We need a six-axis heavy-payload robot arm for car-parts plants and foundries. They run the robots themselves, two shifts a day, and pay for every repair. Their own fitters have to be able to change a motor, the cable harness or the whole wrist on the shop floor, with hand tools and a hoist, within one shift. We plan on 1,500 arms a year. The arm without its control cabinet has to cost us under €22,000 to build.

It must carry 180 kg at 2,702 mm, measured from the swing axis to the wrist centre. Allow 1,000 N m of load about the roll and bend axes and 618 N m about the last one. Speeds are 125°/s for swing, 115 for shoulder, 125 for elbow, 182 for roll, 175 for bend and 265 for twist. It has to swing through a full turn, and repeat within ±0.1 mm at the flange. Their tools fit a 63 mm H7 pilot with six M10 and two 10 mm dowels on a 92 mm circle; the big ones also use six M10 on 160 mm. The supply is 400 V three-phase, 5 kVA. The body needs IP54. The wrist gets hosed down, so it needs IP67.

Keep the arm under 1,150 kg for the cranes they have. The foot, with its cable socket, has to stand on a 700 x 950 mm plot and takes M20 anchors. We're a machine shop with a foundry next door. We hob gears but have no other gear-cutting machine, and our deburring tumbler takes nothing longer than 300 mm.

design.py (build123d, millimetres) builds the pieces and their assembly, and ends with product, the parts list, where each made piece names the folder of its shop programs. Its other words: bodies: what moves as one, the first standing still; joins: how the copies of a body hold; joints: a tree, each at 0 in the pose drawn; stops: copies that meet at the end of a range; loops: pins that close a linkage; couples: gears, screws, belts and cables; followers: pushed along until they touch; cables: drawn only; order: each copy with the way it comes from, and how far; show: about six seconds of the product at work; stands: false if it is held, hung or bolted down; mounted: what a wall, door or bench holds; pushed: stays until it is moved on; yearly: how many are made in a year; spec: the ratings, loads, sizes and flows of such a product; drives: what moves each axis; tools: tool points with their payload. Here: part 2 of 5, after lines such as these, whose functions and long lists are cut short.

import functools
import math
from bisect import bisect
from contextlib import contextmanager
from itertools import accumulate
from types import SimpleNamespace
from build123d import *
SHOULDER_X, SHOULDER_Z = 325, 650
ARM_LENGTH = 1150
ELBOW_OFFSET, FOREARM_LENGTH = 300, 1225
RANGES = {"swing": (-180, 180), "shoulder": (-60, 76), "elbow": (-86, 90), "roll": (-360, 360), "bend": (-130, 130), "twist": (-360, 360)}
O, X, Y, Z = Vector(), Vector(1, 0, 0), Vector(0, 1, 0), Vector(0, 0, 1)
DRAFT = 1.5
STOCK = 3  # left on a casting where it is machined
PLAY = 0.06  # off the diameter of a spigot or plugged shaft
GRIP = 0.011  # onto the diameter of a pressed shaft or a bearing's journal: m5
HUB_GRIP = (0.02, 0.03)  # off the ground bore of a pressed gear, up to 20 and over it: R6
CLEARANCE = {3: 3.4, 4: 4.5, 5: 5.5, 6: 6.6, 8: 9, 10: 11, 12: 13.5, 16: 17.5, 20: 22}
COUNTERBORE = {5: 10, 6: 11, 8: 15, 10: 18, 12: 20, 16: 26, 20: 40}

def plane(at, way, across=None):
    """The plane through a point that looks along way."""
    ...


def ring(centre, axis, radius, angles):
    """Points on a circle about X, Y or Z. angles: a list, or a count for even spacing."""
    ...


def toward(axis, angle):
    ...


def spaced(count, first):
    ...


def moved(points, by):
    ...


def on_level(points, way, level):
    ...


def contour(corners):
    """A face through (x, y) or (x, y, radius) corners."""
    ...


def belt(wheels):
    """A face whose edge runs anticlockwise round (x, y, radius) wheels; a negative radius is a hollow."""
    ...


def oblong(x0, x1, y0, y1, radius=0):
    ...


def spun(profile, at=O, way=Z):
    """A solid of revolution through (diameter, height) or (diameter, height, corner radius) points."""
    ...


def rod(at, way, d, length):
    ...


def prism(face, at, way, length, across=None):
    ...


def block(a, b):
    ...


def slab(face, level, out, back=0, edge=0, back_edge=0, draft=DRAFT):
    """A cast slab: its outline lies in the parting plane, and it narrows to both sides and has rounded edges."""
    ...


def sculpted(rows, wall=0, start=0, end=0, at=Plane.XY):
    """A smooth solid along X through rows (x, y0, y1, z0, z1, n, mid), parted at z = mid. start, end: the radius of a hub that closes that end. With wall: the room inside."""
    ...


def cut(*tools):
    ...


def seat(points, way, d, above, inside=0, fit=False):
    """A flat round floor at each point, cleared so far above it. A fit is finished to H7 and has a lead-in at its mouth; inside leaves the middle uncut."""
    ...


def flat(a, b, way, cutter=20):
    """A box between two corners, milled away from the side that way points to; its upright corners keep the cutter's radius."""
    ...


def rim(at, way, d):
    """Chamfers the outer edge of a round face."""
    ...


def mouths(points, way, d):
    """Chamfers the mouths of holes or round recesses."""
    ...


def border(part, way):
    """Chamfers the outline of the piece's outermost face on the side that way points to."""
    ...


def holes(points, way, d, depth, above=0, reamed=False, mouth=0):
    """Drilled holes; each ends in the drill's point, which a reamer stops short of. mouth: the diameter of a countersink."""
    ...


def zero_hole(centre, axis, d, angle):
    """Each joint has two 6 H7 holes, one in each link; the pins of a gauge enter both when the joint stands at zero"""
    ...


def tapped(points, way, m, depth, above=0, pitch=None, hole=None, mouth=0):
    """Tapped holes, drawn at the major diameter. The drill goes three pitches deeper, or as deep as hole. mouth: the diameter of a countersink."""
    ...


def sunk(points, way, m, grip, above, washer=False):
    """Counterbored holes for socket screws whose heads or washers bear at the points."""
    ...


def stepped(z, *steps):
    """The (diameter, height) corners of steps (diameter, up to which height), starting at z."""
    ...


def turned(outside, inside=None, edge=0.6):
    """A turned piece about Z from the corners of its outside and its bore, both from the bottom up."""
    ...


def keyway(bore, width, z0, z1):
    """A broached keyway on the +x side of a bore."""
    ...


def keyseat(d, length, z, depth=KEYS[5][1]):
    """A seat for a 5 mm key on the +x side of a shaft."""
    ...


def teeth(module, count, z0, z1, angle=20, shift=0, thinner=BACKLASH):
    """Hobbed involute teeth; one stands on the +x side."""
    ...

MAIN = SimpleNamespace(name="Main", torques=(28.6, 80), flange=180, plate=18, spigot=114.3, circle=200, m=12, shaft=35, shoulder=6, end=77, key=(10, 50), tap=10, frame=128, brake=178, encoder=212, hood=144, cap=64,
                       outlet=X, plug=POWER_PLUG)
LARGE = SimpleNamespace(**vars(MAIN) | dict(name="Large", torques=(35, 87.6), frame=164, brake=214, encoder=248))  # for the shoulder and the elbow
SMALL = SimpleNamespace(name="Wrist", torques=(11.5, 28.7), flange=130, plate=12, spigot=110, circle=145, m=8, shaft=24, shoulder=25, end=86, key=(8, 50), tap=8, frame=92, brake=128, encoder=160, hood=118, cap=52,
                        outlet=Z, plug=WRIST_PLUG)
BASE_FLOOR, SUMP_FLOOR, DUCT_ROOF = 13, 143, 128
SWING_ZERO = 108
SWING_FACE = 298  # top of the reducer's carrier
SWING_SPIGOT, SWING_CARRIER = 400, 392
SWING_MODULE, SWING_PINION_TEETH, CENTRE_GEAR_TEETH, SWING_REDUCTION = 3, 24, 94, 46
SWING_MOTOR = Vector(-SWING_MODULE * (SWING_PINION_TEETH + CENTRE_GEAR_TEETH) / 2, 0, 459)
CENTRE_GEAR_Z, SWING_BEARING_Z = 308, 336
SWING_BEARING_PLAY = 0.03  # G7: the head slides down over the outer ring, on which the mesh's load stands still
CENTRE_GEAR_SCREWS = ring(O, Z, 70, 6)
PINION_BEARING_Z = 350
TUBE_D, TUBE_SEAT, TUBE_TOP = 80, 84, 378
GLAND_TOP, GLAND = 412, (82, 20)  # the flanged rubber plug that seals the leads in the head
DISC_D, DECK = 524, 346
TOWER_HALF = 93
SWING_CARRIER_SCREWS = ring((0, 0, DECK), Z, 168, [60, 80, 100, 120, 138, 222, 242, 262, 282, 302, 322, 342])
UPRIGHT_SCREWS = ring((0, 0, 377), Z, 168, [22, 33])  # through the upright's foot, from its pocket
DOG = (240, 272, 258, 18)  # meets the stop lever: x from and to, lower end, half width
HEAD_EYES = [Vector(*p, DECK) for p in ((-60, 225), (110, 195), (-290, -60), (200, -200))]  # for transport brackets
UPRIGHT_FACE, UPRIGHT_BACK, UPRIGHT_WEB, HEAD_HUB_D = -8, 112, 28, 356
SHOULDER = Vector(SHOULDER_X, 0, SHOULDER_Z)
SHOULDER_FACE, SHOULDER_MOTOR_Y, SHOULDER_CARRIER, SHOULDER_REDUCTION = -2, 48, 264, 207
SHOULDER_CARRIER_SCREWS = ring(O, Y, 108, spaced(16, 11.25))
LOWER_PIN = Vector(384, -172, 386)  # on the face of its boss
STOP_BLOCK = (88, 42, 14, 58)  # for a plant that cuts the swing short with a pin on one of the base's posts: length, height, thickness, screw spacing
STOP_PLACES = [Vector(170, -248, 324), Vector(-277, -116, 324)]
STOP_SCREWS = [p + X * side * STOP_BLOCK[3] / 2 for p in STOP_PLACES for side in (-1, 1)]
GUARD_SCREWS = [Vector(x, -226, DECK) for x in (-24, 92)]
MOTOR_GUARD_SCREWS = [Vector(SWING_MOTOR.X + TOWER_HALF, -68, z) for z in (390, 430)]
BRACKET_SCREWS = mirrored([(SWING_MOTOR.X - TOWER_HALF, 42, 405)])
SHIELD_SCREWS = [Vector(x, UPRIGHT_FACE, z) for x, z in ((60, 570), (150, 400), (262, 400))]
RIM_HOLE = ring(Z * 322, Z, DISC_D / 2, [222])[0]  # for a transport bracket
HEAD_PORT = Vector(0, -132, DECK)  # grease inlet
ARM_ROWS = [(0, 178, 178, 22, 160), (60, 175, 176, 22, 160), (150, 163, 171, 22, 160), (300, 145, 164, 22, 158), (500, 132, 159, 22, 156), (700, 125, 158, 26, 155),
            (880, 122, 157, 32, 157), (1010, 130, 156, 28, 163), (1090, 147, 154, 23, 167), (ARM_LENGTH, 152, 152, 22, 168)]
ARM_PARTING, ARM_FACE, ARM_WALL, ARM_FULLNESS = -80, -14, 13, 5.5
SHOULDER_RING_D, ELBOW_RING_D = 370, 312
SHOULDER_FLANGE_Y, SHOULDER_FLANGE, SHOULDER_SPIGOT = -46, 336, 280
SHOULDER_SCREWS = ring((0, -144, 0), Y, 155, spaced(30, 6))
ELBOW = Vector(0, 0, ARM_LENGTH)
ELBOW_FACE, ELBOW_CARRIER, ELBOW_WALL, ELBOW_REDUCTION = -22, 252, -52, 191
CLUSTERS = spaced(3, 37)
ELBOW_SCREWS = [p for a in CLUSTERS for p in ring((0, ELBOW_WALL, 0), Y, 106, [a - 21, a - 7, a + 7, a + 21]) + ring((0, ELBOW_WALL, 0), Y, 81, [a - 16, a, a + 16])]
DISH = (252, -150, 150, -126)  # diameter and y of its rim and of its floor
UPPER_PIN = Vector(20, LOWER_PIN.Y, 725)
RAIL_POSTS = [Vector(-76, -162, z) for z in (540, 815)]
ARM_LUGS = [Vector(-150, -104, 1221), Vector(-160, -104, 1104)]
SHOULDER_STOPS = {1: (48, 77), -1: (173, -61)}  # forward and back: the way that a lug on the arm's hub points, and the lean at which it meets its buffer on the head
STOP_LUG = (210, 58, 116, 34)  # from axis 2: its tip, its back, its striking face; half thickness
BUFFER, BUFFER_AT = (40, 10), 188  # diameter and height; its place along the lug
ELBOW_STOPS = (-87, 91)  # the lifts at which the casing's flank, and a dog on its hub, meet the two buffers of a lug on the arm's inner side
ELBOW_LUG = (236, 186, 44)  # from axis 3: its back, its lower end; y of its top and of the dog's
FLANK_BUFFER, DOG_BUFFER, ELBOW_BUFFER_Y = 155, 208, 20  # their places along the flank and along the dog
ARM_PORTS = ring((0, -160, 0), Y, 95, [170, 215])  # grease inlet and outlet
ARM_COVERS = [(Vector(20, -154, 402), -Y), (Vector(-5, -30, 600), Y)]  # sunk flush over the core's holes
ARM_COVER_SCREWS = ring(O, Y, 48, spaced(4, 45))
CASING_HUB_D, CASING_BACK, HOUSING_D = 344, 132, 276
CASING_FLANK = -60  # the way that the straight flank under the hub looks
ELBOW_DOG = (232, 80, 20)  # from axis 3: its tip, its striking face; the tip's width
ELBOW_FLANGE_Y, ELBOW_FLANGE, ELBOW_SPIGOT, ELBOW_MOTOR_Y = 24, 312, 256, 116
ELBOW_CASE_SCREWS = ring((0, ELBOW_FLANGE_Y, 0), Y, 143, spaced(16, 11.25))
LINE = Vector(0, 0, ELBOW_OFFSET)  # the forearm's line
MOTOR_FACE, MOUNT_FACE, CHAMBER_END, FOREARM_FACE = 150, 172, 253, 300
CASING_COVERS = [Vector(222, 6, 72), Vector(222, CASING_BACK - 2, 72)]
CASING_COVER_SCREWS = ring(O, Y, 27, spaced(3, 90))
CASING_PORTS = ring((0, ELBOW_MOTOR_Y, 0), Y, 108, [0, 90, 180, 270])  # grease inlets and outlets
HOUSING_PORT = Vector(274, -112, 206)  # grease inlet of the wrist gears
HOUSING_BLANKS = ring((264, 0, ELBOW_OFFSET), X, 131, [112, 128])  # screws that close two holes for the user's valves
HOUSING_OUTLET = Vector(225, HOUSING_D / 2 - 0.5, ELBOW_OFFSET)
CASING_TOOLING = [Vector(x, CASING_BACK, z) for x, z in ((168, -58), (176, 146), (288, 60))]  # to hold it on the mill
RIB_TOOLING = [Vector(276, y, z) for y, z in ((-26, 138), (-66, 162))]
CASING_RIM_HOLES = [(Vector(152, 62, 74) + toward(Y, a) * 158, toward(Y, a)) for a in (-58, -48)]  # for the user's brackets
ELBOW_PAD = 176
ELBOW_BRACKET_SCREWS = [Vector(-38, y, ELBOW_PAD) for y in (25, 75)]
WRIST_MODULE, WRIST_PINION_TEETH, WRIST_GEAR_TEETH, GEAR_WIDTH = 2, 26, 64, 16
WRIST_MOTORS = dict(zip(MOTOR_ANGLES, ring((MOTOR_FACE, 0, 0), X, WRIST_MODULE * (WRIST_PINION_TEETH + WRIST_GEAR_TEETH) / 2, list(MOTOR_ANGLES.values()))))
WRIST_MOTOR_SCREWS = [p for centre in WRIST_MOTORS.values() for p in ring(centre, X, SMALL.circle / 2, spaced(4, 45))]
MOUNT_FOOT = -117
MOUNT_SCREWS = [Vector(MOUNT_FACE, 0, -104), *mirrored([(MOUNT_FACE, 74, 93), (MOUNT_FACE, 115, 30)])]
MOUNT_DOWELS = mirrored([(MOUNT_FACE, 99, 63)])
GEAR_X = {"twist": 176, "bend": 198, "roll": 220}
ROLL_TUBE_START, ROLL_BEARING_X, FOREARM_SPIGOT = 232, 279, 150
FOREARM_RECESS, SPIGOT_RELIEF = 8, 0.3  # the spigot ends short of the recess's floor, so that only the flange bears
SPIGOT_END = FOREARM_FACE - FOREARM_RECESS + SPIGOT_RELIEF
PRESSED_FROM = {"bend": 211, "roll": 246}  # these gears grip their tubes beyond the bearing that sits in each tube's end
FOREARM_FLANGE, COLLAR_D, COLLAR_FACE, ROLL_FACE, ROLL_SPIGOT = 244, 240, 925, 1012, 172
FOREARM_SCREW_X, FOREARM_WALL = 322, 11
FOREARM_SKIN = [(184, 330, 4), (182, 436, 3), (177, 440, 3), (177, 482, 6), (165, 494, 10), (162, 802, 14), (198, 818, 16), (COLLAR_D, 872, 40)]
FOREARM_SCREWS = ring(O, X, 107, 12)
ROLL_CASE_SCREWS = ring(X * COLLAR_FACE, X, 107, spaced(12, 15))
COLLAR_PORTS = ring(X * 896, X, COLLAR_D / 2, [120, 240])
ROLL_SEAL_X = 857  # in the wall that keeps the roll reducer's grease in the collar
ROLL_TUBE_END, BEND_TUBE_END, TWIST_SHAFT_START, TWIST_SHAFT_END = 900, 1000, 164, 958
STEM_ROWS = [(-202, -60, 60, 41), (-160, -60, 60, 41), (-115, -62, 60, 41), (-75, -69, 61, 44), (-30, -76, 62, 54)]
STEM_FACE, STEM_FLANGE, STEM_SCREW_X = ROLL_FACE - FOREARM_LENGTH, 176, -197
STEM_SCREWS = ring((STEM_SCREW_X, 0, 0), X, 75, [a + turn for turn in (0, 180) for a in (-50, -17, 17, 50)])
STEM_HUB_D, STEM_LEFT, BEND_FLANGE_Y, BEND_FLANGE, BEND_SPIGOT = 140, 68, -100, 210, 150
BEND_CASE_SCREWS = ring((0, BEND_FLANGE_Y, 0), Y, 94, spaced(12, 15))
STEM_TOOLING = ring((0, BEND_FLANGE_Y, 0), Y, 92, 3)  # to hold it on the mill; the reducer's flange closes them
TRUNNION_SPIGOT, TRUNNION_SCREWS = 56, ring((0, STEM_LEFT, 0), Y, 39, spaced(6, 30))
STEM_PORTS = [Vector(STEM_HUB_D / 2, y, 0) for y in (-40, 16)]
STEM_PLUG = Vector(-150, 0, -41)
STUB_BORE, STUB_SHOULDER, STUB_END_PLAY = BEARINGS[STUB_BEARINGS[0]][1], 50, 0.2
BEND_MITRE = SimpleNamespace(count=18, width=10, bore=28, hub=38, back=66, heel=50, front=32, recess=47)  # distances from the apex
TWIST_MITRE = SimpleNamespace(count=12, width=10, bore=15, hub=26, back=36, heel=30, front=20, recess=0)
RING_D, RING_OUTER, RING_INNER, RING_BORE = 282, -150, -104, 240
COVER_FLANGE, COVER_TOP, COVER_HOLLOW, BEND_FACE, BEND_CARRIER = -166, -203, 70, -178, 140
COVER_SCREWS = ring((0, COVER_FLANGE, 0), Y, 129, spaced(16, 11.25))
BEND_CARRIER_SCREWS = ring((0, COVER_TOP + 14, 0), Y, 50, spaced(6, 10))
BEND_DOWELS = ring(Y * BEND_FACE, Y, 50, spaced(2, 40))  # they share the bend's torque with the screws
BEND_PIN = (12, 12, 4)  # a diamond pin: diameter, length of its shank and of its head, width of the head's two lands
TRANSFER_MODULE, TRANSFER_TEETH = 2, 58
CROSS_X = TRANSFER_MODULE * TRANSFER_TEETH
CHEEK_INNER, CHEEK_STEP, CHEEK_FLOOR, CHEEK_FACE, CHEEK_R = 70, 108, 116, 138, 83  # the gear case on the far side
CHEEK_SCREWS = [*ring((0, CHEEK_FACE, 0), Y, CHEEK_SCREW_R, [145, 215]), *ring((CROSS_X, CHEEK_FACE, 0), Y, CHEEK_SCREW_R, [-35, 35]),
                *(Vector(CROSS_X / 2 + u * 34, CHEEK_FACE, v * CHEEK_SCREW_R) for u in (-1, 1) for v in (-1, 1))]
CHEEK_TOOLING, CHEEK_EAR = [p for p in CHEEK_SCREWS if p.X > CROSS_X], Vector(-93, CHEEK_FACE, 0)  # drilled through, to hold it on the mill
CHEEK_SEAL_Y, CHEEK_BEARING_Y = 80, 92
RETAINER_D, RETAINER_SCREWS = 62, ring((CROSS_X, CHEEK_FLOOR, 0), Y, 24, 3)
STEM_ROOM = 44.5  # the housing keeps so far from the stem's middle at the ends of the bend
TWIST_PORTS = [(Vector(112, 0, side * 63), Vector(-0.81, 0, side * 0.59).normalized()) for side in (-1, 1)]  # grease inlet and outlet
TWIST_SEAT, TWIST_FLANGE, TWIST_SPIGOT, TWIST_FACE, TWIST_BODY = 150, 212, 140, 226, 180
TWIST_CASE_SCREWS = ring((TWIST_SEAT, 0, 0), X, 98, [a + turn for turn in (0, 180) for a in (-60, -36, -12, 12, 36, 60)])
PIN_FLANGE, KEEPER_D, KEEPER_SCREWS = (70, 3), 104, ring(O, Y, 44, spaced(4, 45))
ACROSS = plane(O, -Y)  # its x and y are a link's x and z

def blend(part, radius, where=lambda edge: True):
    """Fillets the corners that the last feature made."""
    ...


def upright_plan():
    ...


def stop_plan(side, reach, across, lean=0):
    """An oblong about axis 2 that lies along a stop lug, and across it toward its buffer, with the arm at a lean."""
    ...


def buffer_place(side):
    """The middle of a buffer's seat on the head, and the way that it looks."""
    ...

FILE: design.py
@functools.cache
def head_skin():
    (front, rear), reach = STOP_PLACES, STOP_BLOCK[0] / 2 + 4
    with BuildSketch() as plan:
        Circle(DISC_D / 2)
        add(contour([(front.X - reach - 6, -150), (front.X - reach, front.Y - STOCK, 4), (front.X + reach, front.Y - STOCK, 6), (front.X + reach + 10, -100)]))
        add(contour([(-200, rear.Y - STOCK), (-200, 40), (rear.X - reach + 4, 40, 10), (rear.X - reach - 2, 0), (rear.X - reach + 2, rear.Y - STOCK, 6)]))
    fall = DISC_D / 2 * math.tan(math.radians(1.2))
    low, high = SWING_FACE - 5, DECK + 2 + fall
    with BuildPart() as skin:
        add(prism(plan.face(), Z * 280, Z, 90))
        add(prism(contour([(0, low), (2 * DISC_D, low + 4 * fall), (2 * DISC_D, high - 4 * fall), (0, high), (-2 * DISC_D, high - 4 * fall), (-2 * DISC_D, low + 4 * fall)]), X * -400, X, 800), mode=Mode.INTERSECT)
        add(slab(oblong(SWING_MOTOR.X - TOWER_HALF - 5, SWING_MOTOR.X + TOWER_HALF + 5, 320, SWING_MOTOR.Z + 5, 12), ACROSS, TOWER_HALF, TOWER_HALF, 8, 8, draft=1.2))
        blend(skin, 6, lambda edge: edge.center().Z > DECK)
        add(spun([(0, 340), (150, 340), (110, 366, 10), (108, GLAND_TOP, 3), (0, GLAND_TOP)]))  # round the cable tube
        add(rod(Z * (SWING_FACE - 8), Z, 416, 14))
        add(slab(upright_plan(), ACROSS, -UPRIGHT_FACE, UPRIGHT_BACK, edge=6, back_edge=14))
        boss = (LOWER_PIN.X, 0, LOWER_PIN.Z)
        add(spun([(0, 0), (153, 0), (144, STOCK - LOWER_PIN.Y - 12, 4), (112, STOCK - LOWER_PIN.Y - 10), (110, STOCK - LOWER_PIN.Y), (0, STOCK - LOWER_PIN.Y)], boss, -Y))
        blend(skin, 10)
        add(slab(oblong(*DOG[:3], 320, 6), ACROSS, DOG[3], DOG[3], edge=3, back_edge=3, draft=3))
        face = STOP_LUG[2] + BUFFER[1] + ARM_PARTING * math.tan(math.radians(DRAFT))
        for side, (_, lean) in SHOULDER_STOPS.items():
            add(slab(Pos(SHOULDER_X, SHOULDER_Z) * stop_plan(side, (BUFFER_AT - 26, BUFFER_AT + 26), (face, face + 30), lean), ACROSS, 26 - ARM_PARTING, edge=3))
        cup = UPRIGHT_BACK + 5
        cut(spun([(0, SHOULDER_MOTOR_Y + STOCK), (250, SHOULDER_MOTOR_Y + STOCK), (256, UPRIGHT_WEB + 6, 5), (296, UPRIGHT_WEB + 6, 8), (304, cup), (0, cup)], SHOULDER, Y))
        cut(slab(contour([(152, 712, 14), (-14, 660, 62), (134, 378, 20), (296, 378, 16), (296, 462, 16), (152, 556, 120)]), plane(Y * cup, -Y), cup - UPRIGHT_WEB, edge=6, draft=2))
        cut(slab(belt([(328, 464, 19), (424, 482, 25)]), plane(Y * cup, -Y), cup - 40, edge=6, draft=2))
        cut(spun([(0, SHOULDER_FACE - STOCK), (SHOULDER_CARRIER - 8, SHOULDER_FACE - STOCK), (SHOULDER_CARRIER - 6, -12), (0, -12)], SHOULDER, Y))
    return skin.part


@functools.cache
def head_room():
    with BuildPart() as room:
        under = SWING_FACE - STOCK
        add(spun([(0, 280), (386, 280), (386, under), (298, under), (298, 337, 4), (119, 337), (119, SWING_BEARING_Z + 10), (76, SWING_BEARING_Z + 10), (76, GLAND_TOP + 12), (0, GLAND_TOP + 12)]))
        add(spun([(0, 303), (84, 303, 3), (84, PINION_BEARING_Z + 21), (156, PINION_BEARING_Z + 28, 6), (156, SWING_MOTOR.Z - 30, 8), (90, SWING_MOTOR.Z - 22), (90, SWING_MOTOR.Z + 15), (0, SWING_MOTOR.Z + 15)], (SWING_MOTOR.X, 0, 0)))
        add([prism(belt(ends), Z * 280, Z, 54) for ends in ([(226, 24, 12), (214, 88, 12)], [(-243, -44, 12), (-232, -72, 12)])])  # thin the upright's and the tower's foot, outside the gears' room
        add(spun([(0, LOWER_PIN.Y - 12), (42, LOWER_PIN.Y - 12), (42, -100), (104, -80, 8), (112, UPRIGHT_BACK + 10), (0, UPRIGHT_BACK + 10)], (LOWER_PIN.X, 0, LOWER_PIN.Z), Y))
    return room.solids()


def motor_seat(motor, at, way, bore, depth):
    """The spigot's recess, the shaft's way and the four threads for a servo motor."""
    seat(at - way * 6, way, motor.spigot, 6, fit=True)
    seat(at - way * depth, way, bore, depth - 6)
    tapped(ring(at, way, motor.circle / 2, spaced(4, 45)), way, motor.m, 2 * motor.m)


def pin_seat(at):
    """The bore for a balancer pin, the recess for its flange, and its keeper's threads."""
    seat(at + Y * PIN_FLANGE[1], -Y, PIN_FLANGE[0] + 2, PIN_FLANGE[1])
    seat(at + Y * 76, -Y, 50, 76 - PIN_FLANGE[1], fit=True)
    tapped(moved(KEEPER_SCREWS, at), -Y, 6, 11)


def make_turning_head():
    with BuildPart() as head:
        add(head_skin())
        cut(*head_room())
        seat(Z * (SWING_FACE - 5), -Z, 420, 6)
        seat(Z * SWING_FACE, -Z, SWING_CARRIER, 5, fit=True)
        seat(Z * (SWING_BEARING_Z + 13), -Z, 125 + SWING_BEARING_PLAY, 12, fit=True)
        seat(Z * (SWING_BEARING_Z + 25), -Z, 100, 12, fit=True)
        seat(Z * (GLAND_TOP + 1), -Z, GLAND[0], GLAND_TOP - SWING_BEARING_Z - 24)
        flat((SWING_MOTOR.X - 135, -125, SWING_MOTOR.Z), (SWING_MOTOR.X + 125, 125, SWING_MOTOR.Z + 6), Z)
        motor_seat(MAIN, SWING_MOTOR, Z, 96, 32)
        seat(Vector(SWING_MOTOR.X, 0, PINION_BEARING_Z), Z, 90 - GRIP, 21, fit=True)  # K7
        flat((-55, -275, DECK), (118, -200, DECK + 8), Z)
        flat((SWING_MOTOR.X + TOWER_HALF, -128, 372), (SWING_MOTOR.X + TOWER_HALF + 26, 104, SWING_MOTOR.Z), Z)
        flat((SWING_MOTOR.X - TOWER_HALF, -104, 372), (SWING_MOTOR.X - TOWER_HALF - 26, 104, SWING_MOTOR.Z), Z)
        seat(SWING_CARRIER_SCREWS, Z, 28, 10)
        holes(SWING_CARRIER_SCREWS, Z, CLEARANCE[16], DECK - SWING_FACE + 1)
        flat((120, UPRIGHT_WEB + 18, UPRIGHT_SCREWS[0].Z), (182, UPRIGHT_BACK + 20, UPRIGHT_SCREWS[0].Z + 24), Y)
        holes(on_level(UPRIGHT_SCREWS, Z, SWING_FACE), -Z, CLEARANCE[16], UPRIGHT_SCREWS[0].Z - SWING_FACE + 1)
        holes(HEAD_EYES, Z, 9, 56, above=8)
        zero_hole(Z * 322, Z, DISC_D, SWING_ZERO)
        zero_hole(SHOULDER + Y * 12, Y, HEAD_HUB_D, 0)
        for side in SHOULDER_STOPS:
            tapped(*buffer_place(side), 8, 14)
        tapped(RIM_HOLE, toward(Z, 222), 10, 16, above=2)
        tapped(GUARD_SCREWS, Z, 8, 14)
        seat(HEAD_PORT, Z, 20, 10)
        tapped(HEAD_PORT, Z, 10, 12, pitch=1)
        tapped(MOTOR_GUARD_SCREWS, X, 8, 12, hole=14)
        tapped(BRACKET_SCREWS, -X, 8, 15)
        seat(SHOULDER + Y * SHOULDER_FACE, -Y, SHOULDER_CARRIER, SHOULDER_FACE - UPRIGHT_FACE, fit=True)
        seat(LOWER_PIN, -Y, 118, STOCK + 1)
        pin_seat(LOWER_PIN)
        for place in STOP_PLACES:
            flat(place + Vector(-58, 0, -36), place + Vector(58 if place.X > 0 else 48, -STOCK - 20, 36), -Y)
            tapped([p for p in STOP_SCREWS if p.Y == place.Y], -Y, 8, 18)
        tapped(SHIELD_SCREWS, -Y, 6, 11)
        motor = SHOULDER + Y * SHOULDER_MOTOR_Y
        seat(motor, Y, 258, STOCK + 1)
        motor_seat(LARGE, motor, Y, 56, SHOULDER_MOTOR_Y - SHOULDER_FACE + 1)
        seat(motor - Y * 16, Y, 72, 10, fit=True)
        sunk(moved(SHOULDER_CARRIER_SCREWS, motor - Y * 17), Y, 16, SHOULDER_MOTOR_Y - 17 - SHOULDER_FACE, 17)
    return head.part


def arm_rows(first=0):
    return [(s, -front, rear, inner, outer, ARM_FULLNESS, -ARM_PARTING) for s, front, rear, inner, outer in ARM_ROWS if s >= first]


ALONG_ARM = Plane(O, Z, -Y)


def dish(deeper=0):
    rim_d, rim_y, floor_d, floor_y = DISH
    return spun([(0, floor_y + deeper), (floor_d + deeper, floor_y + deeper, 60), (rim_d + 2 * deeper, rim_y + deeper / 2), (rim_d + 40 + 2 * deeper, rim_y - 25), (0, rim_y - 25)], ELBOW, Y)


LUG_ANGLE = CASING_FLANK + ELBOW_STOPS[0]


def elbow_lug_faces(y):
    """How far from axis 3 the elbow lug's two drafted faces lie at y: the one toward the casing's flank, and the one toward its dog."""
    return [face + BUFFER[1] + y * math.tan(math.radians(DRAFT)) for face in (CASING_HUB_D / 2, ELBOW_DOG[1])]


def elbow_lug_plan():
    flank, dog = elbow_lug_faces(ARM_PARTING)
    return Pos(0, ARM_LENGTH) * Rot(0, 0, LUG_ANGLE) * oblong(flank, ELBOW_LUG[0], dog, ELBOW_LUG[1], 7)


def elbow_lug_at(y):
    middle = elbow_lug_plan().center()
    return Vector(middle.X, y, middle.Y)


def elbow_buffers():
    """The middles of the buffers' seats on the elbow lug, and the ways that they look."""
    out, along, (flank, dog) = toward(Y, LUG_ANGLE), toward(Y, LUG_ANGLE + 90), elbow_lug_faces(ELBOW_BUFFER_Y)
    seats = (out * flank + along * FLANK_BUFFER, out), (out * DOG_BUFFER + along * dog, along)
    return [(ELBOW + Y * ELBOW_BUFFER_Y + at, (Y * math.tan(math.radians(DRAFT)) - back).normalized()) for at, back in seats]


@functools.cache
def arm_skin():
    with BuildPart() as skin:
        add(sculpted(arm_rows(), start=ARM_ROWS[0][1], end=ARM_ROWS[-1][1], at=ALONG_ARM))
        for centre, d in ((O, SHOULDER_RING_D), (ELBOW, ELBOW_RING_D)):
            add(spun([(0, ARM_PARTING - 14), (d - 36, ARM_PARTING - 14), (d, ARM_PARTING, 0), (d - 4, ARM_FACE + STOCK), (0, ARM_FACE + STOCK)], centre, Y))
        add(spun([(0, 120), (176, 120), (140, 158, 30), (128, STOCK - UPPER_PIN.Y), (0, STOCK - UPPER_PIN.Y)], (UPPER_PIN.X, 0, UPPER_PIN.Z), -Y))
        blend(skin, 12)
        add([spun([(0, 30), (0, -STOCK), (36, -STOCK), (52, 30)], p, Y) for p in RAIL_POSTS])
        blend(skin, 12)
        add(slab(elbow_lug_plan(), ACROSS.offset(-ARM_PARTING), 0, ELBOW_LUG[2] - ARM_PARTING, back_edge=3))
        blend(skin, 8)
        add([spun([(0, 0), (26, 0, 3), (30, ARM_PARTING - p.Y + 1), (26, 44, 3), (0, 44)], p, Y) for p in ARM_LUGS])
        add([slab(stop_plan(side, (120, STOP_LUG[0]), STOP_LUG[1:3]), ACROSS.offset(-ARM_PARTING), STOP_LUG[3], STOP_LUG[3], edge=3, back_edge=3) for side in SHOULDER_STOPS])
        add(spun([(0, 165), (0, 120), (290, 120), (262, 157, 20), (236, 164, 20)], O, -Y))  # the boss inside the ring of screws
        cut(dish())
    return skin.part


@functools.cache
def arm_room():
    with BuildPart() as room:
        add(sculpted([(100, *arm_rows(150)[0][1:]), *arm_rows(300)], ARM_WALL, end=ARM_ROWS[-1][1], at=ALONG_ARM))
        cut(rod(Y * -170, Y, 356, 170), dish(ARM_WALL), rod(ELBOW + Y * (ELBOW_WALL - STOCK), Y, 300, 50))
        cut(spun([(0, 0), (0, 76), (88, 76), (104, 0)], UPPER_PIN, Y), *(spun([(0, 0), (0, 36), (30, 36), (40, 0)], p, Y) for p in RAIL_POSTS))
        cut(*(spun([(0, 0), (0, 20), (120, 20), (150, 0)], at, -way) for at, way in ARM_COVERS))
        cut(spun([(0, 0), (0, 26), (140, 26), (200, 0)], elbow_lug_at(ELBOW_WALL + 22), -Y))  # thickens the wall under the elbow lug
        add([prism(Face(Wire([Edge.make_ellipse(31, 53)])), ELBOW + p, -Y, 90, (p - Y * p.Y).normalized()) for p in ring(Y * -95, Y, 94, CLUSTERS)])
        add(rod(UPPER_PIN - Y * 12, Y, 42, 100))
        add([rod(at - way * 40, way, 76, 60) for at, way in ARM_COVERS])
    pockets = [spun([(0, -138), (SHOULDER_SPIGOT - 2 * STOCK, -138, 14), (SHOULDER_SPIGOT - 2 * STOCK, SHOULDER_FLANGE_Y + STOCK), (SHOULDER_FLANGE - 4, SHOULDER_FLANGE_Y + STOCK), (SHOULDER_FLANGE - 4, 0), (0, 0)], O, Y),
               spun([(0, -32), (100, -32), (116, ELBOW_FACE + STOCK), (ELBOW_CARRIER - 2 * STOCK, ELBOW_FACE + STOCK), (ELBOW_CARRIER - 2 * STOCK, 0), (0, 0)], ELBOW, Y)]
    return [room.part, *pockets]


def make_lower_arm():
    with BuildPart() as arm:
        add(arm_skin())
        cut(*arm_room())
        seat(Y * ARM_FACE, Y, SHOULDER_RING_D + 6, STOCK + 1)
        seat(Y * SHOULDER_FLANGE_Y, Y, SHOULDER_FLANGE + 2, ARM_FACE - SHOULDER_FLANGE_Y)
        seat(Y * (SHOULDER_FLANGE_Y - 13), Y, SHOULDER_SPIGOT, 13, fit=True)
        seat(ELBOW + Y * ARM_FACE, Y, ELBOW_RING_D + 2, STOCK + 1)
        seat(ELBOW + Y * ELBOW_FACE, Y, ELBOW_CARRIER, ARM_FACE - ELBOW_FACE, fit=True)
        for centre, d in ((O, SHOULDER_RING_D), (ELBOW, ELBOW_RING_D)):
            rim(centre + Y * ARM_FACE, Y, d - 4)
        for at, way in ARM_COVERS:
            seat(at, way, 116, 12)
            tapped(moved(ARM_COVER_SCREWS, at), way, 6, 11)
        seat(Y * SHOULDER_SCREWS[0].Y, -Y, 334, 24, inside=286)
        holes(SHOULDER_SCREWS, -Y, CLEARANCE[12], SHOULDER_FLANGE_Y - SHOULDER_SCREWS[0].Y + 1)
        sunk(moved(ELBOW_SCREWS, ELBOW), -Y, 12, ELBOW_FACE - ELBOW_WALL, STOCK + 1)
        seat(UPPER_PIN, -Y, 134, STOCK + 1)
        rim(UPPER_PIN, -Y, 130)
        pin_seat(UPPER_PIN)
        seat(RAIL_POSTS, -Y, 40, STOCK + 1)
        tapped(RAIL_POSTS, -Y, 10, 26)
        tapped(ARM_LUGS, -Y, 8, 46)
        for at, way in elbow_buffers():
            tapped(at, way, 8, 14)
        tapped(ARM_PORTS, -Y, 10, 24, above=6, pitch=1)
        up = SHOULDER_STOPS[1][0]
        tapped(Y * ARM_PARTING + toward(Y, up) * STOP_LUG[0] + toward(Y, up - 90) * sum(STOP_LUG[1:3]) / 2, toward(Y, up), 16, 28, above=1)  # for a lifting eye
        zero_hole(Y * -62, Y, SHOULDER_RING_D - 2, 0)
        zero_hole(ELBOW + Y * -36, Y, ELBOW_RING_D - 2, 180)
    return arm.part


def casing_plan():
    return belt([(0, 0, CASING_HUB_D / 2), (152, 74, 160), (272, 286, 20), (197, 286, 20), (129, 192, -48)])


@functools.cache
def casing_skin():
    with BuildPart() as skin:
        add(slab(casing_plan(), ACROSS, -UPRIGHT_FACE, CASING_BACK, edge=6, back_edge=16))
        add(spun([(0, MOUNT_FACE - STOCK), (HOUSING_D, MOUNT_FACE - STOCK), (HOUSING_D, 264, 6), (FOREARM_FLANGE + 4, 272, 4), (FOREARM_FLANGE + 4, FOREARM_FACE + STOCK), (0, FOREARM_FACE + STOCK)], LINE, X))
        with BuildPart(mode=Mode.PRIVATE) as rib:
            add(slab(oblong(240, 276, 118, 250, 8), ACROSS, HOUSING_D / 2, draft=2))  # as far out as the housing, for a foot on the mill
            split(bisect_by=Plane((0, -34, 118), z_dir=(0, -0.66, -0.75)), keep=Keep.BOTTOM)
        add(rib.part)
        add(spun([(0, -46), (30, -46), (40, -34, 4), (38, -2, 3), (0, 2)], HOUSING_PORT, X))
        add(slab(oblong(-58, -18, 150, ELBOW_PAD + 4, 4), ACROSS, 4, 96, back_edge=3, draft=1.2))
        tip, face, width = ELBOW_DOG
        dog = contour([(CASING_HUB_D / 2 - 8, 0), (tip, face - width, 8), (tip, face, 4), (CASING_HUB_D / 2 - 40, face)])
        add(slab(Rot(0, 0, LUG_ANGLE - ELBOW_STOPS[1]) * dog, ACROSS, 2, ELBOW_LUG[2], back_edge=3))
        blend(skin, 4, lambda edge: edge.center().Y > 1)
        cut(spun([(0, ELBOW_MOTOR_Y + STOCK), (262, ELBOW_MOTOR_Y + STOCK, 4), (274, CASING_BACK + 2), (0, CASING_BACK + 2)], O, Y))
    return skin.part


@functools.cache
def casing_room():
    with BuildPart() as neck:
        add(prism(belt([(152, 74, 138), (274, 150, 10), (120, 205, 10)]), Y * 14, -Y, 30))  # the sunk side
        cut(rod(Y * -20, Y, CASING_HUB_D + 8, 40), rod((129, -20, 192), Y, 120, 40), spun([(0, -STOCK), (70, -STOCK), (78, 12), (0, 12)], CASING_COVERS[0], Y), block((236, -30, 114), (300, 20, 260)), block((0, -30, 150), (240, 20, 260)))
        add(prism(contour([(166, -62, 8), (296, -10, 120), (286, 150, 12), (196, 150, 20), (148, 122, 8), (176, 50, 150)]), Y * (CASING_BACK - 18), -Y, CASING_BACK - 46))
        add(rod(CASING_COVERS[0] - Y * 20, Y, 38, CASING_BACK + 30))
    with BuildPart() as chamber:
        add(spun([(0, MOUNT_FACE - 12), (184, MOUNT_FACE - 12), (184, CHAMBER_END, 8), (70, CHAMBER_END + 6), (70, FOREARM_FACE + 12), (0, FOREARM_FACE + 12)], LINE, X))
        add([spun([(0, MOUNT_FACE - 12), (72, MOUNT_FACE - 12), (72, CHAMBER_END, 6), (0, CHAMBER_END)], LINE + p - X * MOTOR_FACE, X) for p in WRIST_MOTORS.values()])
        lobe = Vector(CHAMBER_END - 8, WRIST_MOTORS["bend"].Y, ELBOW_OFFSET + WRIST_MOTORS["bend"].Z)
        reach = Vector(lobe.X, HOUSING_PORT.Y, HOUSING_PORT.Z) - lobe
        add(rod(lobe, reach.normalized(), 14, reach.length + 3))  # leads the grease in from its port
    pocket = spun([(0, -16), (ELBOW_FLANGE - 4, -16), (ELBOW_FLANGE - 4, ELBOW_FLANGE_Y - STOCK), (ELBOW_SPIGOT - 2 * STOCK, ELBOW_FLANGE_Y - STOCK), (ELBOW_SPIGOT - 2 * STOCK, 88, 3), (0, 88)], O, Y)
    return [neck.part, chamber.part, pocket]

def make_elbow_casing():
    with BuildPart() as casing:
        add(casing_skin())
        cut(*casing_room())
        seat(Y * ELBOW_FLANGE_Y, -Y, ELBOW_FLANGE + 2, ELBOW_FLANGE_Y - UPRIGHT_FACE + 1)
        seat(Y * (ELBOW_FLANGE_Y + 13), -Y, ELBOW_SPIGOT, 13, fit=True)
        tapped(ELBOW_CASE_SCREWS, -Y, 12, 24)
        for cover, way in zip(CASING_COVERS, (-Y, Y)):
            seat(cover, way, 74, STOCK + 1)
            tapped(moved(CASING_COVER_SCREWS, cover), way, 5, 9)
        mouths(on_level(CASING_COVERS[1:], Y, CASING_BACK), Y, 74)
        motor = Y * ELBOW_MOTOR_Y
        seat(motor, Y, 256, STOCK + 2)
        motor_seat(LARGE, motor, Y, 56, 30)
        seat(motor - Y * 16, Y, 72, 10, fit=True)
        tapped(CASING_PORTS, Y, 10, 12, pitch=1, hole=30)
        flat((MOUNT_FACE, -215, LINE.Z + MOUNT_FOOT - 1), (MOUNT_FACE - STOCK - 1, 215, 480), -X, 63)
        tapped(moved(MOUNT_SCREWS, LINE), -X, 10, 21)
        holes(moved(MOUNT_DOWELS, LINE), -X, 8, 14, reamed=True)
        seat(LINE + X * FOREARM_FACE, X, FOREARM_FLANGE + 8, 20)
        rim(LINE + X * FOREARM_FACE, X, FOREARM_FLANGE + 4)
        seat(LINE + X * (FOREARM_FACE - FOREARM_RECESS), X, FOREARM_SPIGOT, FOREARM_RECESS, fit=True)
        seat(LINE + X * ROLL_BEARING_X, X, 85, 13, fit=True)
        seat(LINE + X * (CHAMBER_END + 3), X, 77, ROLL_BEARING_X - CHAMBER_END - 3)
        tapped(moved(FOREARM_SCREWS, LINE + X * FOREARM_FACE), X, 12, 22)
        flat((-130, -8, ELBOW_PAD), (50, CASING_BACK, ELBOW_PAD + 80), Y, 63)
        for way, y in ((Y, CASING_BACK), (-Y, UPRIGHT_FACE)):
            holes(on_level(CASING_TOOLING, Y, y), way, 9, 72, above=1)
        holes(RIB_TOOLING, X, 9, 38, above=1)
        tapped(ELBOW_BRACKET_SCREWS, Z, 8, 12)
        tapped(HOUSING_PORT, X, 10, 12, above=3, pitch=1, hole=30)
        tapped(HOUSING_OUTLET, Y, 10, 12, above=1, pitch=1, hole=50)
        seat(HOUSING_BLANKS, X, 12, 9)
        tapped(HOUSING_BLANKS, X, 6, 12)
        for at, way in CASING_RIM_HOLES:
            tapped(at, way, 8, 12, above=2)
        zero_hole(Y * 12, Y, CASING_HUB_D, 180)
    return casing.part


def mount_plan():
    (top, _, left), half = WRIST_MOTORS.values(), SMALL.flange / 2 + 2
    side = [(left.Y + half, MOUNT_FOOT, 22), (left.Y + half, 48, 30), (half + 18, 112, 20), (half + 2, top.Z + half, 18)]
    return contour([*side, *((-y, z, r) for y, z, r in side[::-1])])


@functools.cache
def mount_skin():
    with BuildPart() as skin:
        add(slab(mount_plan(), plane(X * (MOTOR_FACE - STOCK), X), MOUNT_FACE - MOTOR_FACE + 2 * STOCK, draft=3))
        cut(*(spun([(0, -5), (54, -5), (57, 28), (0, 28)], p, X) for p in WRIST_MOTORS.values()))
    return skin.part


def make_motor_mount():
    with BuildPart() as mount:
        add(mount_skin())
        flat((MOTOR_FACE, -160, -160), (MOTOR_FACE - 4, 160, 175), -X)
        flat((MOUNT_FACE, -160, -160), (MOUNT_FACE + 4, 160, 175), X)
        for way in (-X, X):
            border(mount, way)
        seat(moved(WRIST_MOTORS.values(), X * 6), -X, SMALL.spigot, 6, fit=True)
        seat(moved(WRIST_MOTORS.values(), X * (MOUNT_FACE - MOTOR_FACE + 0.5)), -X, 62, MOUNT_FACE - MOTOR_FACE - 5.5)
        tapped(WRIST_MOTOR_SCREWS, -X, 8, 15, hole=17)  # blind, for there is grease behind
        sunk(moved(MOUNT_SCREWS, -X * 10), -X, 10, 10, MOUNT_FACE - MOTOR_FACE - 10, washer=True)
        mouths(on_level(MOUNT_SCREWS, X, MOTOR_FACE), -X, COUNTERBORE[10] + 2)
        holes(MOUNT_DOWELS, X, 8.05, MOUNT_FACE - MOTOR_FACE + 1, reamed=True)
        seat(X * (MOUNT_FACE - 7), X, 32, 7, fit=True)
        seat(X * (MOUNT_FACE - 10), X, 28, 3)
    return mount.part


@functools.cache
def forearm_skin():
    rear, front = SPIGOT_END - STOCK, COLLAR_FACE + STOCK
    return spun([(0, rear), (FOREARM_SPIGOT + 6, rear), (FOREARM_SPIGOT + 8, FOREARM_FACE - STOCK), (FOREARM_FLANGE, FOREARM_FACE - STOCK), (FOREARM_FLANGE, FOREARM_SCREW_X + 2), (190, FOREARM_SCREW_X + 4), *FOREARM_SKIN,
                 (COLLAR_D, front), (0, front)], O, X)


@functools.cache
def forearm_room():
    bore = FOREARM_SKIN[5][0] - 2 * FOREARM_WALL
    return spun([(0, FOREARM_FACE - 20), (72, FOREARM_FACE - 20), (72, 312), (bore + 14, 326, 10), (bore + 14, 466, 40), (bore, 490, 40), (bore, 812, 20), (ROLL_SPIGOT + 4, 838, 6), (ROLL_SPIGOT + 4, ROLL_SEAL_X - 5, 5),
                 (72, ROLL_SEAL_X - 4), (72, ROLL_SEAL_X + 8), (ROLL_SPIGOT + 14, ROLL_SEAL_X + 8, 6), (ROLL_SPIGOT + 14, 890, 8), (ROLL_SPIGOT - 6, 900), (ROLL_SPIGOT - 6, COLLAR_FACE + 10), (0, COLLAR_FACE + 10)], O, X)


def make_forearm():
    with BuildPart() as forearm:
        add(forearm_skin())
        cut(forearm_room())
        seat(X * SPIGOT_END, -X, FOREARM_SPIGOT + 12, STOCK + 1)
        seat(X * FOREARM_FACE, -X, FOREARM_FLANGE + 4, 9, inside=FOREARM_SPIGOT - PLAY)
        seat(X * 316, -X, 78, 316 - SPIGOT_END, fit=True)
        seat(X * FOREARM_SCREW_X, X, FOREARM_FLANGE + 4, 6, inside=190)
        seat(X * COLLAR_FACE, X, COLLAR_D + 4, STOCK + 1)
        seat(X * (COLLAR_FACE - 12), X, ROLL_SPIGOT, 12, fit=True)
        seat(X * ROLL_SEAL_X, X, 80, 8, fit=True)
        for x, way, d in ((SPIGOT_END, -X, FOREARM_SPIGOT), (FOREARM_FACE, -X, FOREARM_FLANGE), (FOREARM_SCREW_X, X, FOREARM_FLANGE), (COLLAR_FACE, X, COLLAR_D)):
            rim(X * x, way, d)
        holes(moved(FOREARM_SCREWS, X * FOREARM_FACE), -X, CLEARANCE[12], FOREARM_SCREW_X - FOREARM_FACE + 0.5)
        tapped(ROLL_CASE_SCREWS, X, 10, 24)
        for port in COLLAR_PORTS:
            tapped(port, (port - X * port.X).normalized(), 10, 12, above=1, pitch=1, hole=36)
        zero_hole(X * (COLLAR_FACE - 12), X, COLLAR_D, 90)
    return forearm.part


@functools.cache
def stem_skin():
    with BuildPart() as skin:
        add(sculpted([(x, y0, y1, -half, half, 3.6, 0) for x, y0, y1, half in STEM_ROWS]))
        add(spun([(0, STEM_FACE - STOCK), (STEM_FLANGE, STEM_FACE - STOCK), (STEM_FLANGE, STEM_SCREW_X, 2), (0, STEM_SCREW_X)], O, X))
        blend(skin, 3)
        add(spun([(0, BEND_FLANGE_Y - STOCK), (BEND_FLANGE, BEND_FLANGE_Y - STOCK), (BEND_FLANGE, -79, 3), (STEM_HUB_D, -77, 10), (STEM_HUB_D, 56, 8), (112, STEM_LEFT + STOCK), (0, STEM_LEFT + STOCK)], O, Y))
        blend(skin, 8)
        add(slab(oblong(-168, -132, -63, -50, 2), Plane.XY, 13, 13, edge=1.5, back_edge=1.5, draft=3))  # a pad for the user's cable clip
    return skin.part


@functools.cache
def stem_room():
    with BuildPart() as room:
        add(spun([(0, BEND_FLANGE_Y - 12), (100, BEND_FLANGE_Y - 12), (100, 41, 8), (TRUNNION_SPIGOT - 6, 43), (TRUNNION_SPIGOT - 6, STEM_LEFT + 12), (0, STEM_LEFT + 12)], O, Y))
        core = STUB_SHOULDER - 2 * STOCK
        add(spun([(0, STEM_FACE - 12), (core, STEM_FACE - 12), (core, -57), (66, -53, 3), (84, -41, 4), (82, -12), (0, -12)], O, X))
    return room.part


def make_wrist_base():
    with BuildPart() as stem:
        add(stem_skin())
        cut(stem_room())
        seat(X * STEM_FACE, -X, STEM_FLANGE + 4, STOCK + 1)
        rim(X * STEM_FACE, -X, STEM_FLANGE)
        seat(X * -52, -X, STUB_SHOULDER, -52 - STEM_FACE)
        shoulder = STUB_END_PLAY - BEND_MITRE.back
        seat(X * shoulder, -X, STUB_BORE, shoulder - STEM_FACE, fit=True)
        holes(moved(STEM_SCREWS, X * (STEM_FACE - STEM_SCREW_X)), -X, CLEARANCE[10], STEM_SCREW_X - STEM_FACE + 2)
        seat(Y * BEND_FLANGE_Y, -Y, BEND_FLANGE + 4, STOCK + 1)
        seat(Y * (BEND_FLANGE_Y + 6), -Y, BEND_SPIGOT, 6, fit=True)
        tapped(BEND_CASE_SCREWS, -Y, 8, 14, hole=16)  # blind, for the far side is wet
        holes(STEM_TOOLING, -Y, 6.6, 24)
        seat(Y * STEM_LEFT, Y, 124, STOCK + 1)
        seat(Y * 40, Y, TRUNNION_SPIGOT, STEM_LEFT - 40, fit=True)
        tapped(TRUNNION_SCREWS, Y, 6, 14)
        tapped(STEM_PORTS, X, 10, 12, above=1, pitch=1, hole=22)
        tapped(STEM_PLUG, -Z, 10, 12, above=1, pitch=1, hole=19)
        zero_hole(X * (STEM_FACE + STEM_SCREW_X) / 2, X, STEM_FLANGE, 90)
        zero_hole(Y * 36, Y, STEM_HUB_D, 90)
    return stem.part


@functools.cache
def fork_skin():
    with BuildPart() as skin:
        add(spun([(0, RING_OUTER - STOCK), (RING_D, RING_OUTER - STOCK), (RING_D, RING_INNER, 8), (0, RING_INNER)], O, Y))
        add(sculpted([(40, -146, -110, -122, 122, 6, 0), (85, -146, -92, -104, 104, 5, 0), (120, -138, -70, -84, 84, 4, 0), (TWIST_SEAT - 2, -104, -40, -58, 58, 3, 0)]))
        add(spun([(0, 86), (56, 86), (TWIST_FLANGE, 143, 2), (TWIST_FLANGE, TWIST_SEAT - 1), (TWIST_FLANGE - 2 * (STOCK + 1), TWIST_SEAT + STOCK), (0, TWIST_SEAT + STOCK)], O, X))
        cut(*(Rot(0, -limit, 0) * block((-220, -36, -STEM_ROOM), (-100, 36, STEM_ROOM)) for limit in RANGES["bend"]))
        add(spun([(0, -48), (40, -44), (76, -24, 14), (76, CHEEK_INNER + 10), (0, CHEEK_INNER + 10)], X * CROSS_X, Y))
        add(prism(belt([(0, 0, 78), (96, 0, 52)]), Y * (CHEEK_STEP + 2), -Y, CHEEK_STEP + 2 - CHEEK_INNER))
        add(prism(belt([(CHEEK_EAR.X, 0, 11), *((x, 0, CHEEK_R) for x in (0, CROSS_X, 0))]), Y * (CHEEK_FACE + STOCK), -Y, CHEEK_FACE + STOCK - CHEEK_STEP))
    return skin.part


@functools.cache
def fork_room():
    with BuildPart() as room:
        add(rod(Y * -170, Y, RING_BORE - 2 * STOCK - 4, 96))
        add(spun([(0, 60), (104, 60), (104, CHEEK_SEAL_Y + STOCK), (114, CHEEK_SEAL_Y + STOCK), (119, CHEEK_FLOOR + 4), (0, CHEEK_FLOOR + 4)], O, Y))
        add(prism(belt([(0, 0, 65), (CROSS_X, 0, 65)]), Y * (CHEEK_FACE + 12), -Y, CHEEK_FACE + 12 - CHEEK_FLOOR))
        cut(rod((CROSS_X, CHEEK_FLOOR, 0), Y, RETAINER_D + 4, STOCK))
        add(rod(X * CROSS_X, Y, 26, CHEEK_FACE))
        add(spun([(0, -30), (40, -30), (58, -14, 8), (58, 32, 4), (0, 32)], X * CROSS_X, Y))
        add(prism(oblong(-30, 32, -29.5, 29.5, 10), X * CROSS_X, X, 50))
        add(prism(oblong(-58, -8, -28, 28, 12), X * (CROSS_X + 6), X, 42))
        add(prism(oblong(-26, 26, -58, 58, 20), X * (CROSS_X + 12), X, 36))
    return room.part


def make_bending_housing():
    with BuildPart() as fork:
        add(fork_skin())
        cut(fork_room())
        flat((-160, RING_OUTER, -160), (160, RING_OUTER - STOCK - 1, 160), -Y)
        rim(Y * RING_OUTER, -Y, RING_D)
        seat(Y * (RING_INNER - 2), -Y, RING_BORE, RING_INNER - 2 - RING_OUTER, fit=True)
        tapped(moved(COVER_SCREWS, Y * (RING_OUTER - COVER_FLANGE)), -Y, 8, 22, hole=RING_INNER - RING_OUTER + 1)
        flat((-120, CHEEK_FACE, -100), (CROSS_X + 100, CHEEK_FACE + STOCK + 1, 100), Y)
        border(fork, Y)
        seat(Y * CHEEK_BEARING_Y, Y, 125 - 2 * GRIP, CHEEK_FLOOR - CHEEK_BEARING_Y, fit=True)
        seat(Y * CHEEK_SEAL_Y, Y, 120, CHEEK_BEARING_Y - CHEEK_SEAL_Y, fit=True)
        seat(Vector(CROSS_X, CHEEK_FLOOR, 0), Y, RETAINER_D + 8, STOCK + 1)
        seat(Vector(CROSS_X, TWIST_MITRE.back, 0), Y, 35, CHEEK_FLOOR - TWIST_MITRE.back, fit=True)
        seat(Vector(CROSS_X, 30, 0), Y, 31, TWIST_MITRE.back - 30)
        tapped([p for p in CHEEK_SCREWS if p not in CHEEK_TOOLING], Y, 6, 14)
        tapped(CHEEK_TOOLING, Y, 6, 14, hole=CHEEK_FACE - CHEEK_STEP + 1)
        holes(CHEEK_EAR, Y, 9, CHEEK_FACE - CHEEK_STEP + 1)
        tapped(RETAINER_SCREWS, Y, 4, 9)
        for port in TWIST_PORTS:
            tapped(*port, 10, 12, above=2, pitch=1, hole=28)
        seat(X * TWIST_SEAT, X, TWIST_FLANGE + 2, STOCK + 1)
        seat(X * (TWIST_SEAT - 6), X, TWIST_SPIGOT, 6, fit=True)
        tapped(TWIST_CASE_SCREWS, X, 8, 16)
        for x, angle in ((0, 90), (CROSS_X, 0)):  # the bend's and the twist's
            zero_hole(Vector(x, (CHEEK_STEP + CHEEK_FACE) / 2, 0), Y, 2 * CHEEK_R, angle)
    return fork.part


@functools.cache
def cover_skin():
    inner = RING_OUTER + 6 + STOCK
    return spun([(0, COVER_TOP), (152, COVER_TOP, 8), (214, COVER_FLANGE - STOCK, 8), (RING_D, COVER_FLANGE - STOCK), (RING_D + 2, RING_OUTER + STOCK), (RING_BORE + 8, RING_OUTER + STOCK), (RING_BORE + 6, inner), (212, inner),
                 (206, RING_OUTER - 4, 6), (178, COVER_FLANGE, 6), (BEND_CARRIER + 12, BEND_FACE + 6 + STOCK), (BEND_CARRIER - 6, BEND_FACE + 6 + STOCK), (BEND_CARRIER - 8, BEND_FACE + STOCK),
                 (COVER_HOLLOW + 4, BEND_FACE + STOCK), (COVER_HOLLOW, BEND_FACE - 2), (0, BEND_FACE - 2)], O, Y)


def make_wrist_cover():
    with BuildPart() as cover:
        add(cover_skin())
        seat(Y * (RING_OUTER + 6), Y, RING_BORE + 12, STOCK + 1)
        seat(Y * RING_OUTER, Y, RING_D + 6, 7, inside=RING_BORE - 3 * PLAY)
        seat(Y * BEND_FACE, Y, BEND_CARRIER, 6 + STOCK, fit=True)
        seat(Y * COVER_FLANGE, -Y, RING_D + 6, STOCK + 1, inside=236)
        for y, way, d in ((RING_OUTER, Y, RING_D + 2), (COVER_FLANGE, -Y, RING_D), (COVER_FLANGE - STOCK, -Y, 236)):
            rim(Y * y, way, d)
        holes(BEND_DOWELS, Y, BEND_PIN[0], BEND_PIN[1] + 2, reamed=True, mouth=BEND_PIN[0] + 1)
        holes(COVER_SCREWS, -Y, CLEARANCE[8], RING_OUTER - COVER_FLANGE + 1)
        sunk(BEND_CARRIER_SCREWS, -Y, 12, BEND_FACE - COVER_TOP - 14, 14, washer=True)
        mouths(on_level(BEND_CARRIER_SCREWS, Y, COVER_TOP), -Y, COUNTERBORE[12] + 2)
        seat(Y * (COVER_TOP + 3), -Y, 24, 3)
        mouths(Y * COVER_TOP, -Y, 24)
        tapped(Y * (COVER_TOP + 3), -Y, 10, 12, pitch=1, hole=24)
    return cover.part


# ==== Turned pieces, about Z
def make_cable_tube():
    with BuildPart() as tube:
        lead_in = (TUBE_D - 5, TUBE_TOP)  # for the seal's lip
        turned([*stepped(DUCT_ROOF, (TUBE_SEAT + 4 * GRIP, SUMP_FLOOR), (90, SUMP_FLOOR + 6), (TUBE_D, TUBE_TOP - 7)), lead_in], stepped(DUCT_ROOF, (70, TUBE_TOP)), edge=1)
    return tube.part


def make_centre_gear():
    shoulder = SWING_BEARING_Z - CENTRE_GEAR_Z
    with BuildPart() as gear:
        turned(stepped(-6, (96 - PLAY, 0), (SWING_MODULE * (CENTRE_GEAR_TEETH + 2), 22), (110, shoulder), (100 + GRIP, shoulder + 13)), stepped(-6, (86, shoulder + 13)))
        sunk(moved(CENTRE_GEAR_SCREWS, Z * 13), Z, 8, 13, 9)
        teeth(SWING_MODULE, CENTRE_GEAR_TEETH, 0, 22)
    return gear.part


PINION_FOOT, PINION_RECESS = CENTRE_GEAR_Z - 1, 18


def make_swing_pinion():
    length, journal = SWING_MOTOR.Z - MAIN.shoulder - PINION_FOOT, PINION_BEARING_Z - PINION_FOOT
    with BuildPart() as pinion:
        turned(stepped(0, (SWING_MODULE * (SWING_PINION_TEETH + 2), 24), (62, journal), (55 + GRIP, journal + 18), (52, length)), stepped(0, (48, PINION_RECESS), (MAIN.shaft, length)))
        keyway(MAIN.shaft, MAIN.key[0], PINION_RECESS, length)
        teeth(SWING_MODULE, SWING_PINION_TEETH, 0, 24)
    return pinion.part


WRIST_PINION_LENGTH = SMALL.end - SMALL.shoulder + 1


def wrist_pinion(start):
    tips = WRIST_MODULE * (WRIST_PINION_TEETH + 2)
    with BuildPart() as pinion:
        turned(stepped(0, (40, start), (tips, start + GEAR_WIDTH), (40, WRIST_PINION_LENGTH))[0 if start else 2:], stepped(0, (SMALL.shaft, WRIST_PINION_LENGTH)))
        keyway(SMALL.shaft, SMALL.key[0], 0, WRIST_PINION_LENGTH)
        teeth(WRIST_MODULE, WRIST_PINION_TEETH, start, start + GEAR_WIDTH)
    return pinion.part


def make_end_pinion():
    return wrist_pinion(0)


def make_middle_pinion():
    return wrist_pinion(GEAR_X["bend"] - MOTOR_FACE - SMALL.shoulder)


def hub_bore(d):
    return d - HUB_GRIP[d > 20]


def keyed_gear(module, count, bore, start, *steps, pressed_from=None):
    """A spur gear whose blank rises from start in steps; None stands for the diameter over the teeth. Its press fit carries the torque, and a 5 mm key, all that a thin tube takes, only keeps it from creeping."""
    outside = stepped(start, *((d or module * (count + 2), z) for d, z in steps))
    relief = [(bore + 6, pressed_from)] if pressed_from else []
    with BuildPart() as gear:
        turned(outside, stepped(start, *relief, (hub_bore(bore), steps[-1][1])))
        keyway(bore, 5, pressed_from or start, steps[-1][1])
        teeth(module, count, *(z for d, z in outside if d == module * (count + 2)))
    return gear.part


# The gears and shafts of the forearm are drawn with z as the forearm's x
def make_twist_gear():
    x, end = GEAR_X["twist"], GEAR_X["bend"]
    return keyed_gear(WRIST_MODULE, WRIST_GEAR_TEETH, 20, MOUNT_FACE, (27, MOUNT_FACE + 1), (44, x), (None, x + GEAR_WIDTH), (44, end - 1), (27, end))


def make_bend_gear():
    x, end = GEAR_X["bend"], ROLL_TUBE_START
    return keyed_gear(WRIST_MODULE, WRIST_GEAR_TEETH, 40, x, (None, x + GEAR_WIDTH), (58, end - 1), (47, end), pressed_from=PRESSED_FROM["bend"])


def make_roll_gear():
    x = GEAR_X["roll"]
    return keyed_gear(WRIST_MODULE, WRIST_GEAR_TEETH, 60, x, (None, x + GEAR_WIDTH), (80, CHAMBER_END - 1), (70, ROLL_BEARING_X), pressed_from=PRESSED_FROM["roll"])


def make_transfer_gear():
    return keyed_gear(TRANSFER_MODULE, TRANSFER_TEETH, 15, CHEEK_FLOOR, (26, CHEEK_FLOOR + 8), (None, TRANSFER_END))


TRANSFER_END = CHEEK_FACE - 2
KEYSEATS = {  # diameter, length and middle of each
    "Roll tube": [(60, 20, PRESSED_FROM["roll"] + 16), (60, 20, ROLL_TUBE_END - 14)],
    "Bend tube": [(40, 12, PRESSED_FROM["bend"] + 10)],
    "Twist shaft": [(20, 20, MOUNT_FACE + 13)],
    "Bend stub": [(28, 16, 9 - BEND_MITRE.back)],
    "Twist stub": [(15, 12, 8 - TWIST_MITRE.back)],
    "Bend reducer input": [(28, 16, 9 - BEND_MITRE.back)],
    "Twist reducer input": [(15, 12, 8 - TWIST_MITRE.back)],
    "Transfer shaft": [(15, 12, TWIST_MITRE.back - 8), (15, 12, TRANSFER_END - 8)],
}


def keyseats(name):
    for sizes in KEYSEATS[name]:
        keyseat(*sizes)


def make_roll_tube():
    x = ROLL_TUBE_START
    with BuildPart() as tube:
        turned(stepped(x, (60 + GRIP, ROLL_BEARING_X + 13), (64, ROLL_SEAL_X - 5), (60 + GRIP, ROLL_TUBE_END)), stepped(x, (52, x + 7), (49, ROLL_TUBE_END)))
        keyseats("Roll tube")
    return tube.part
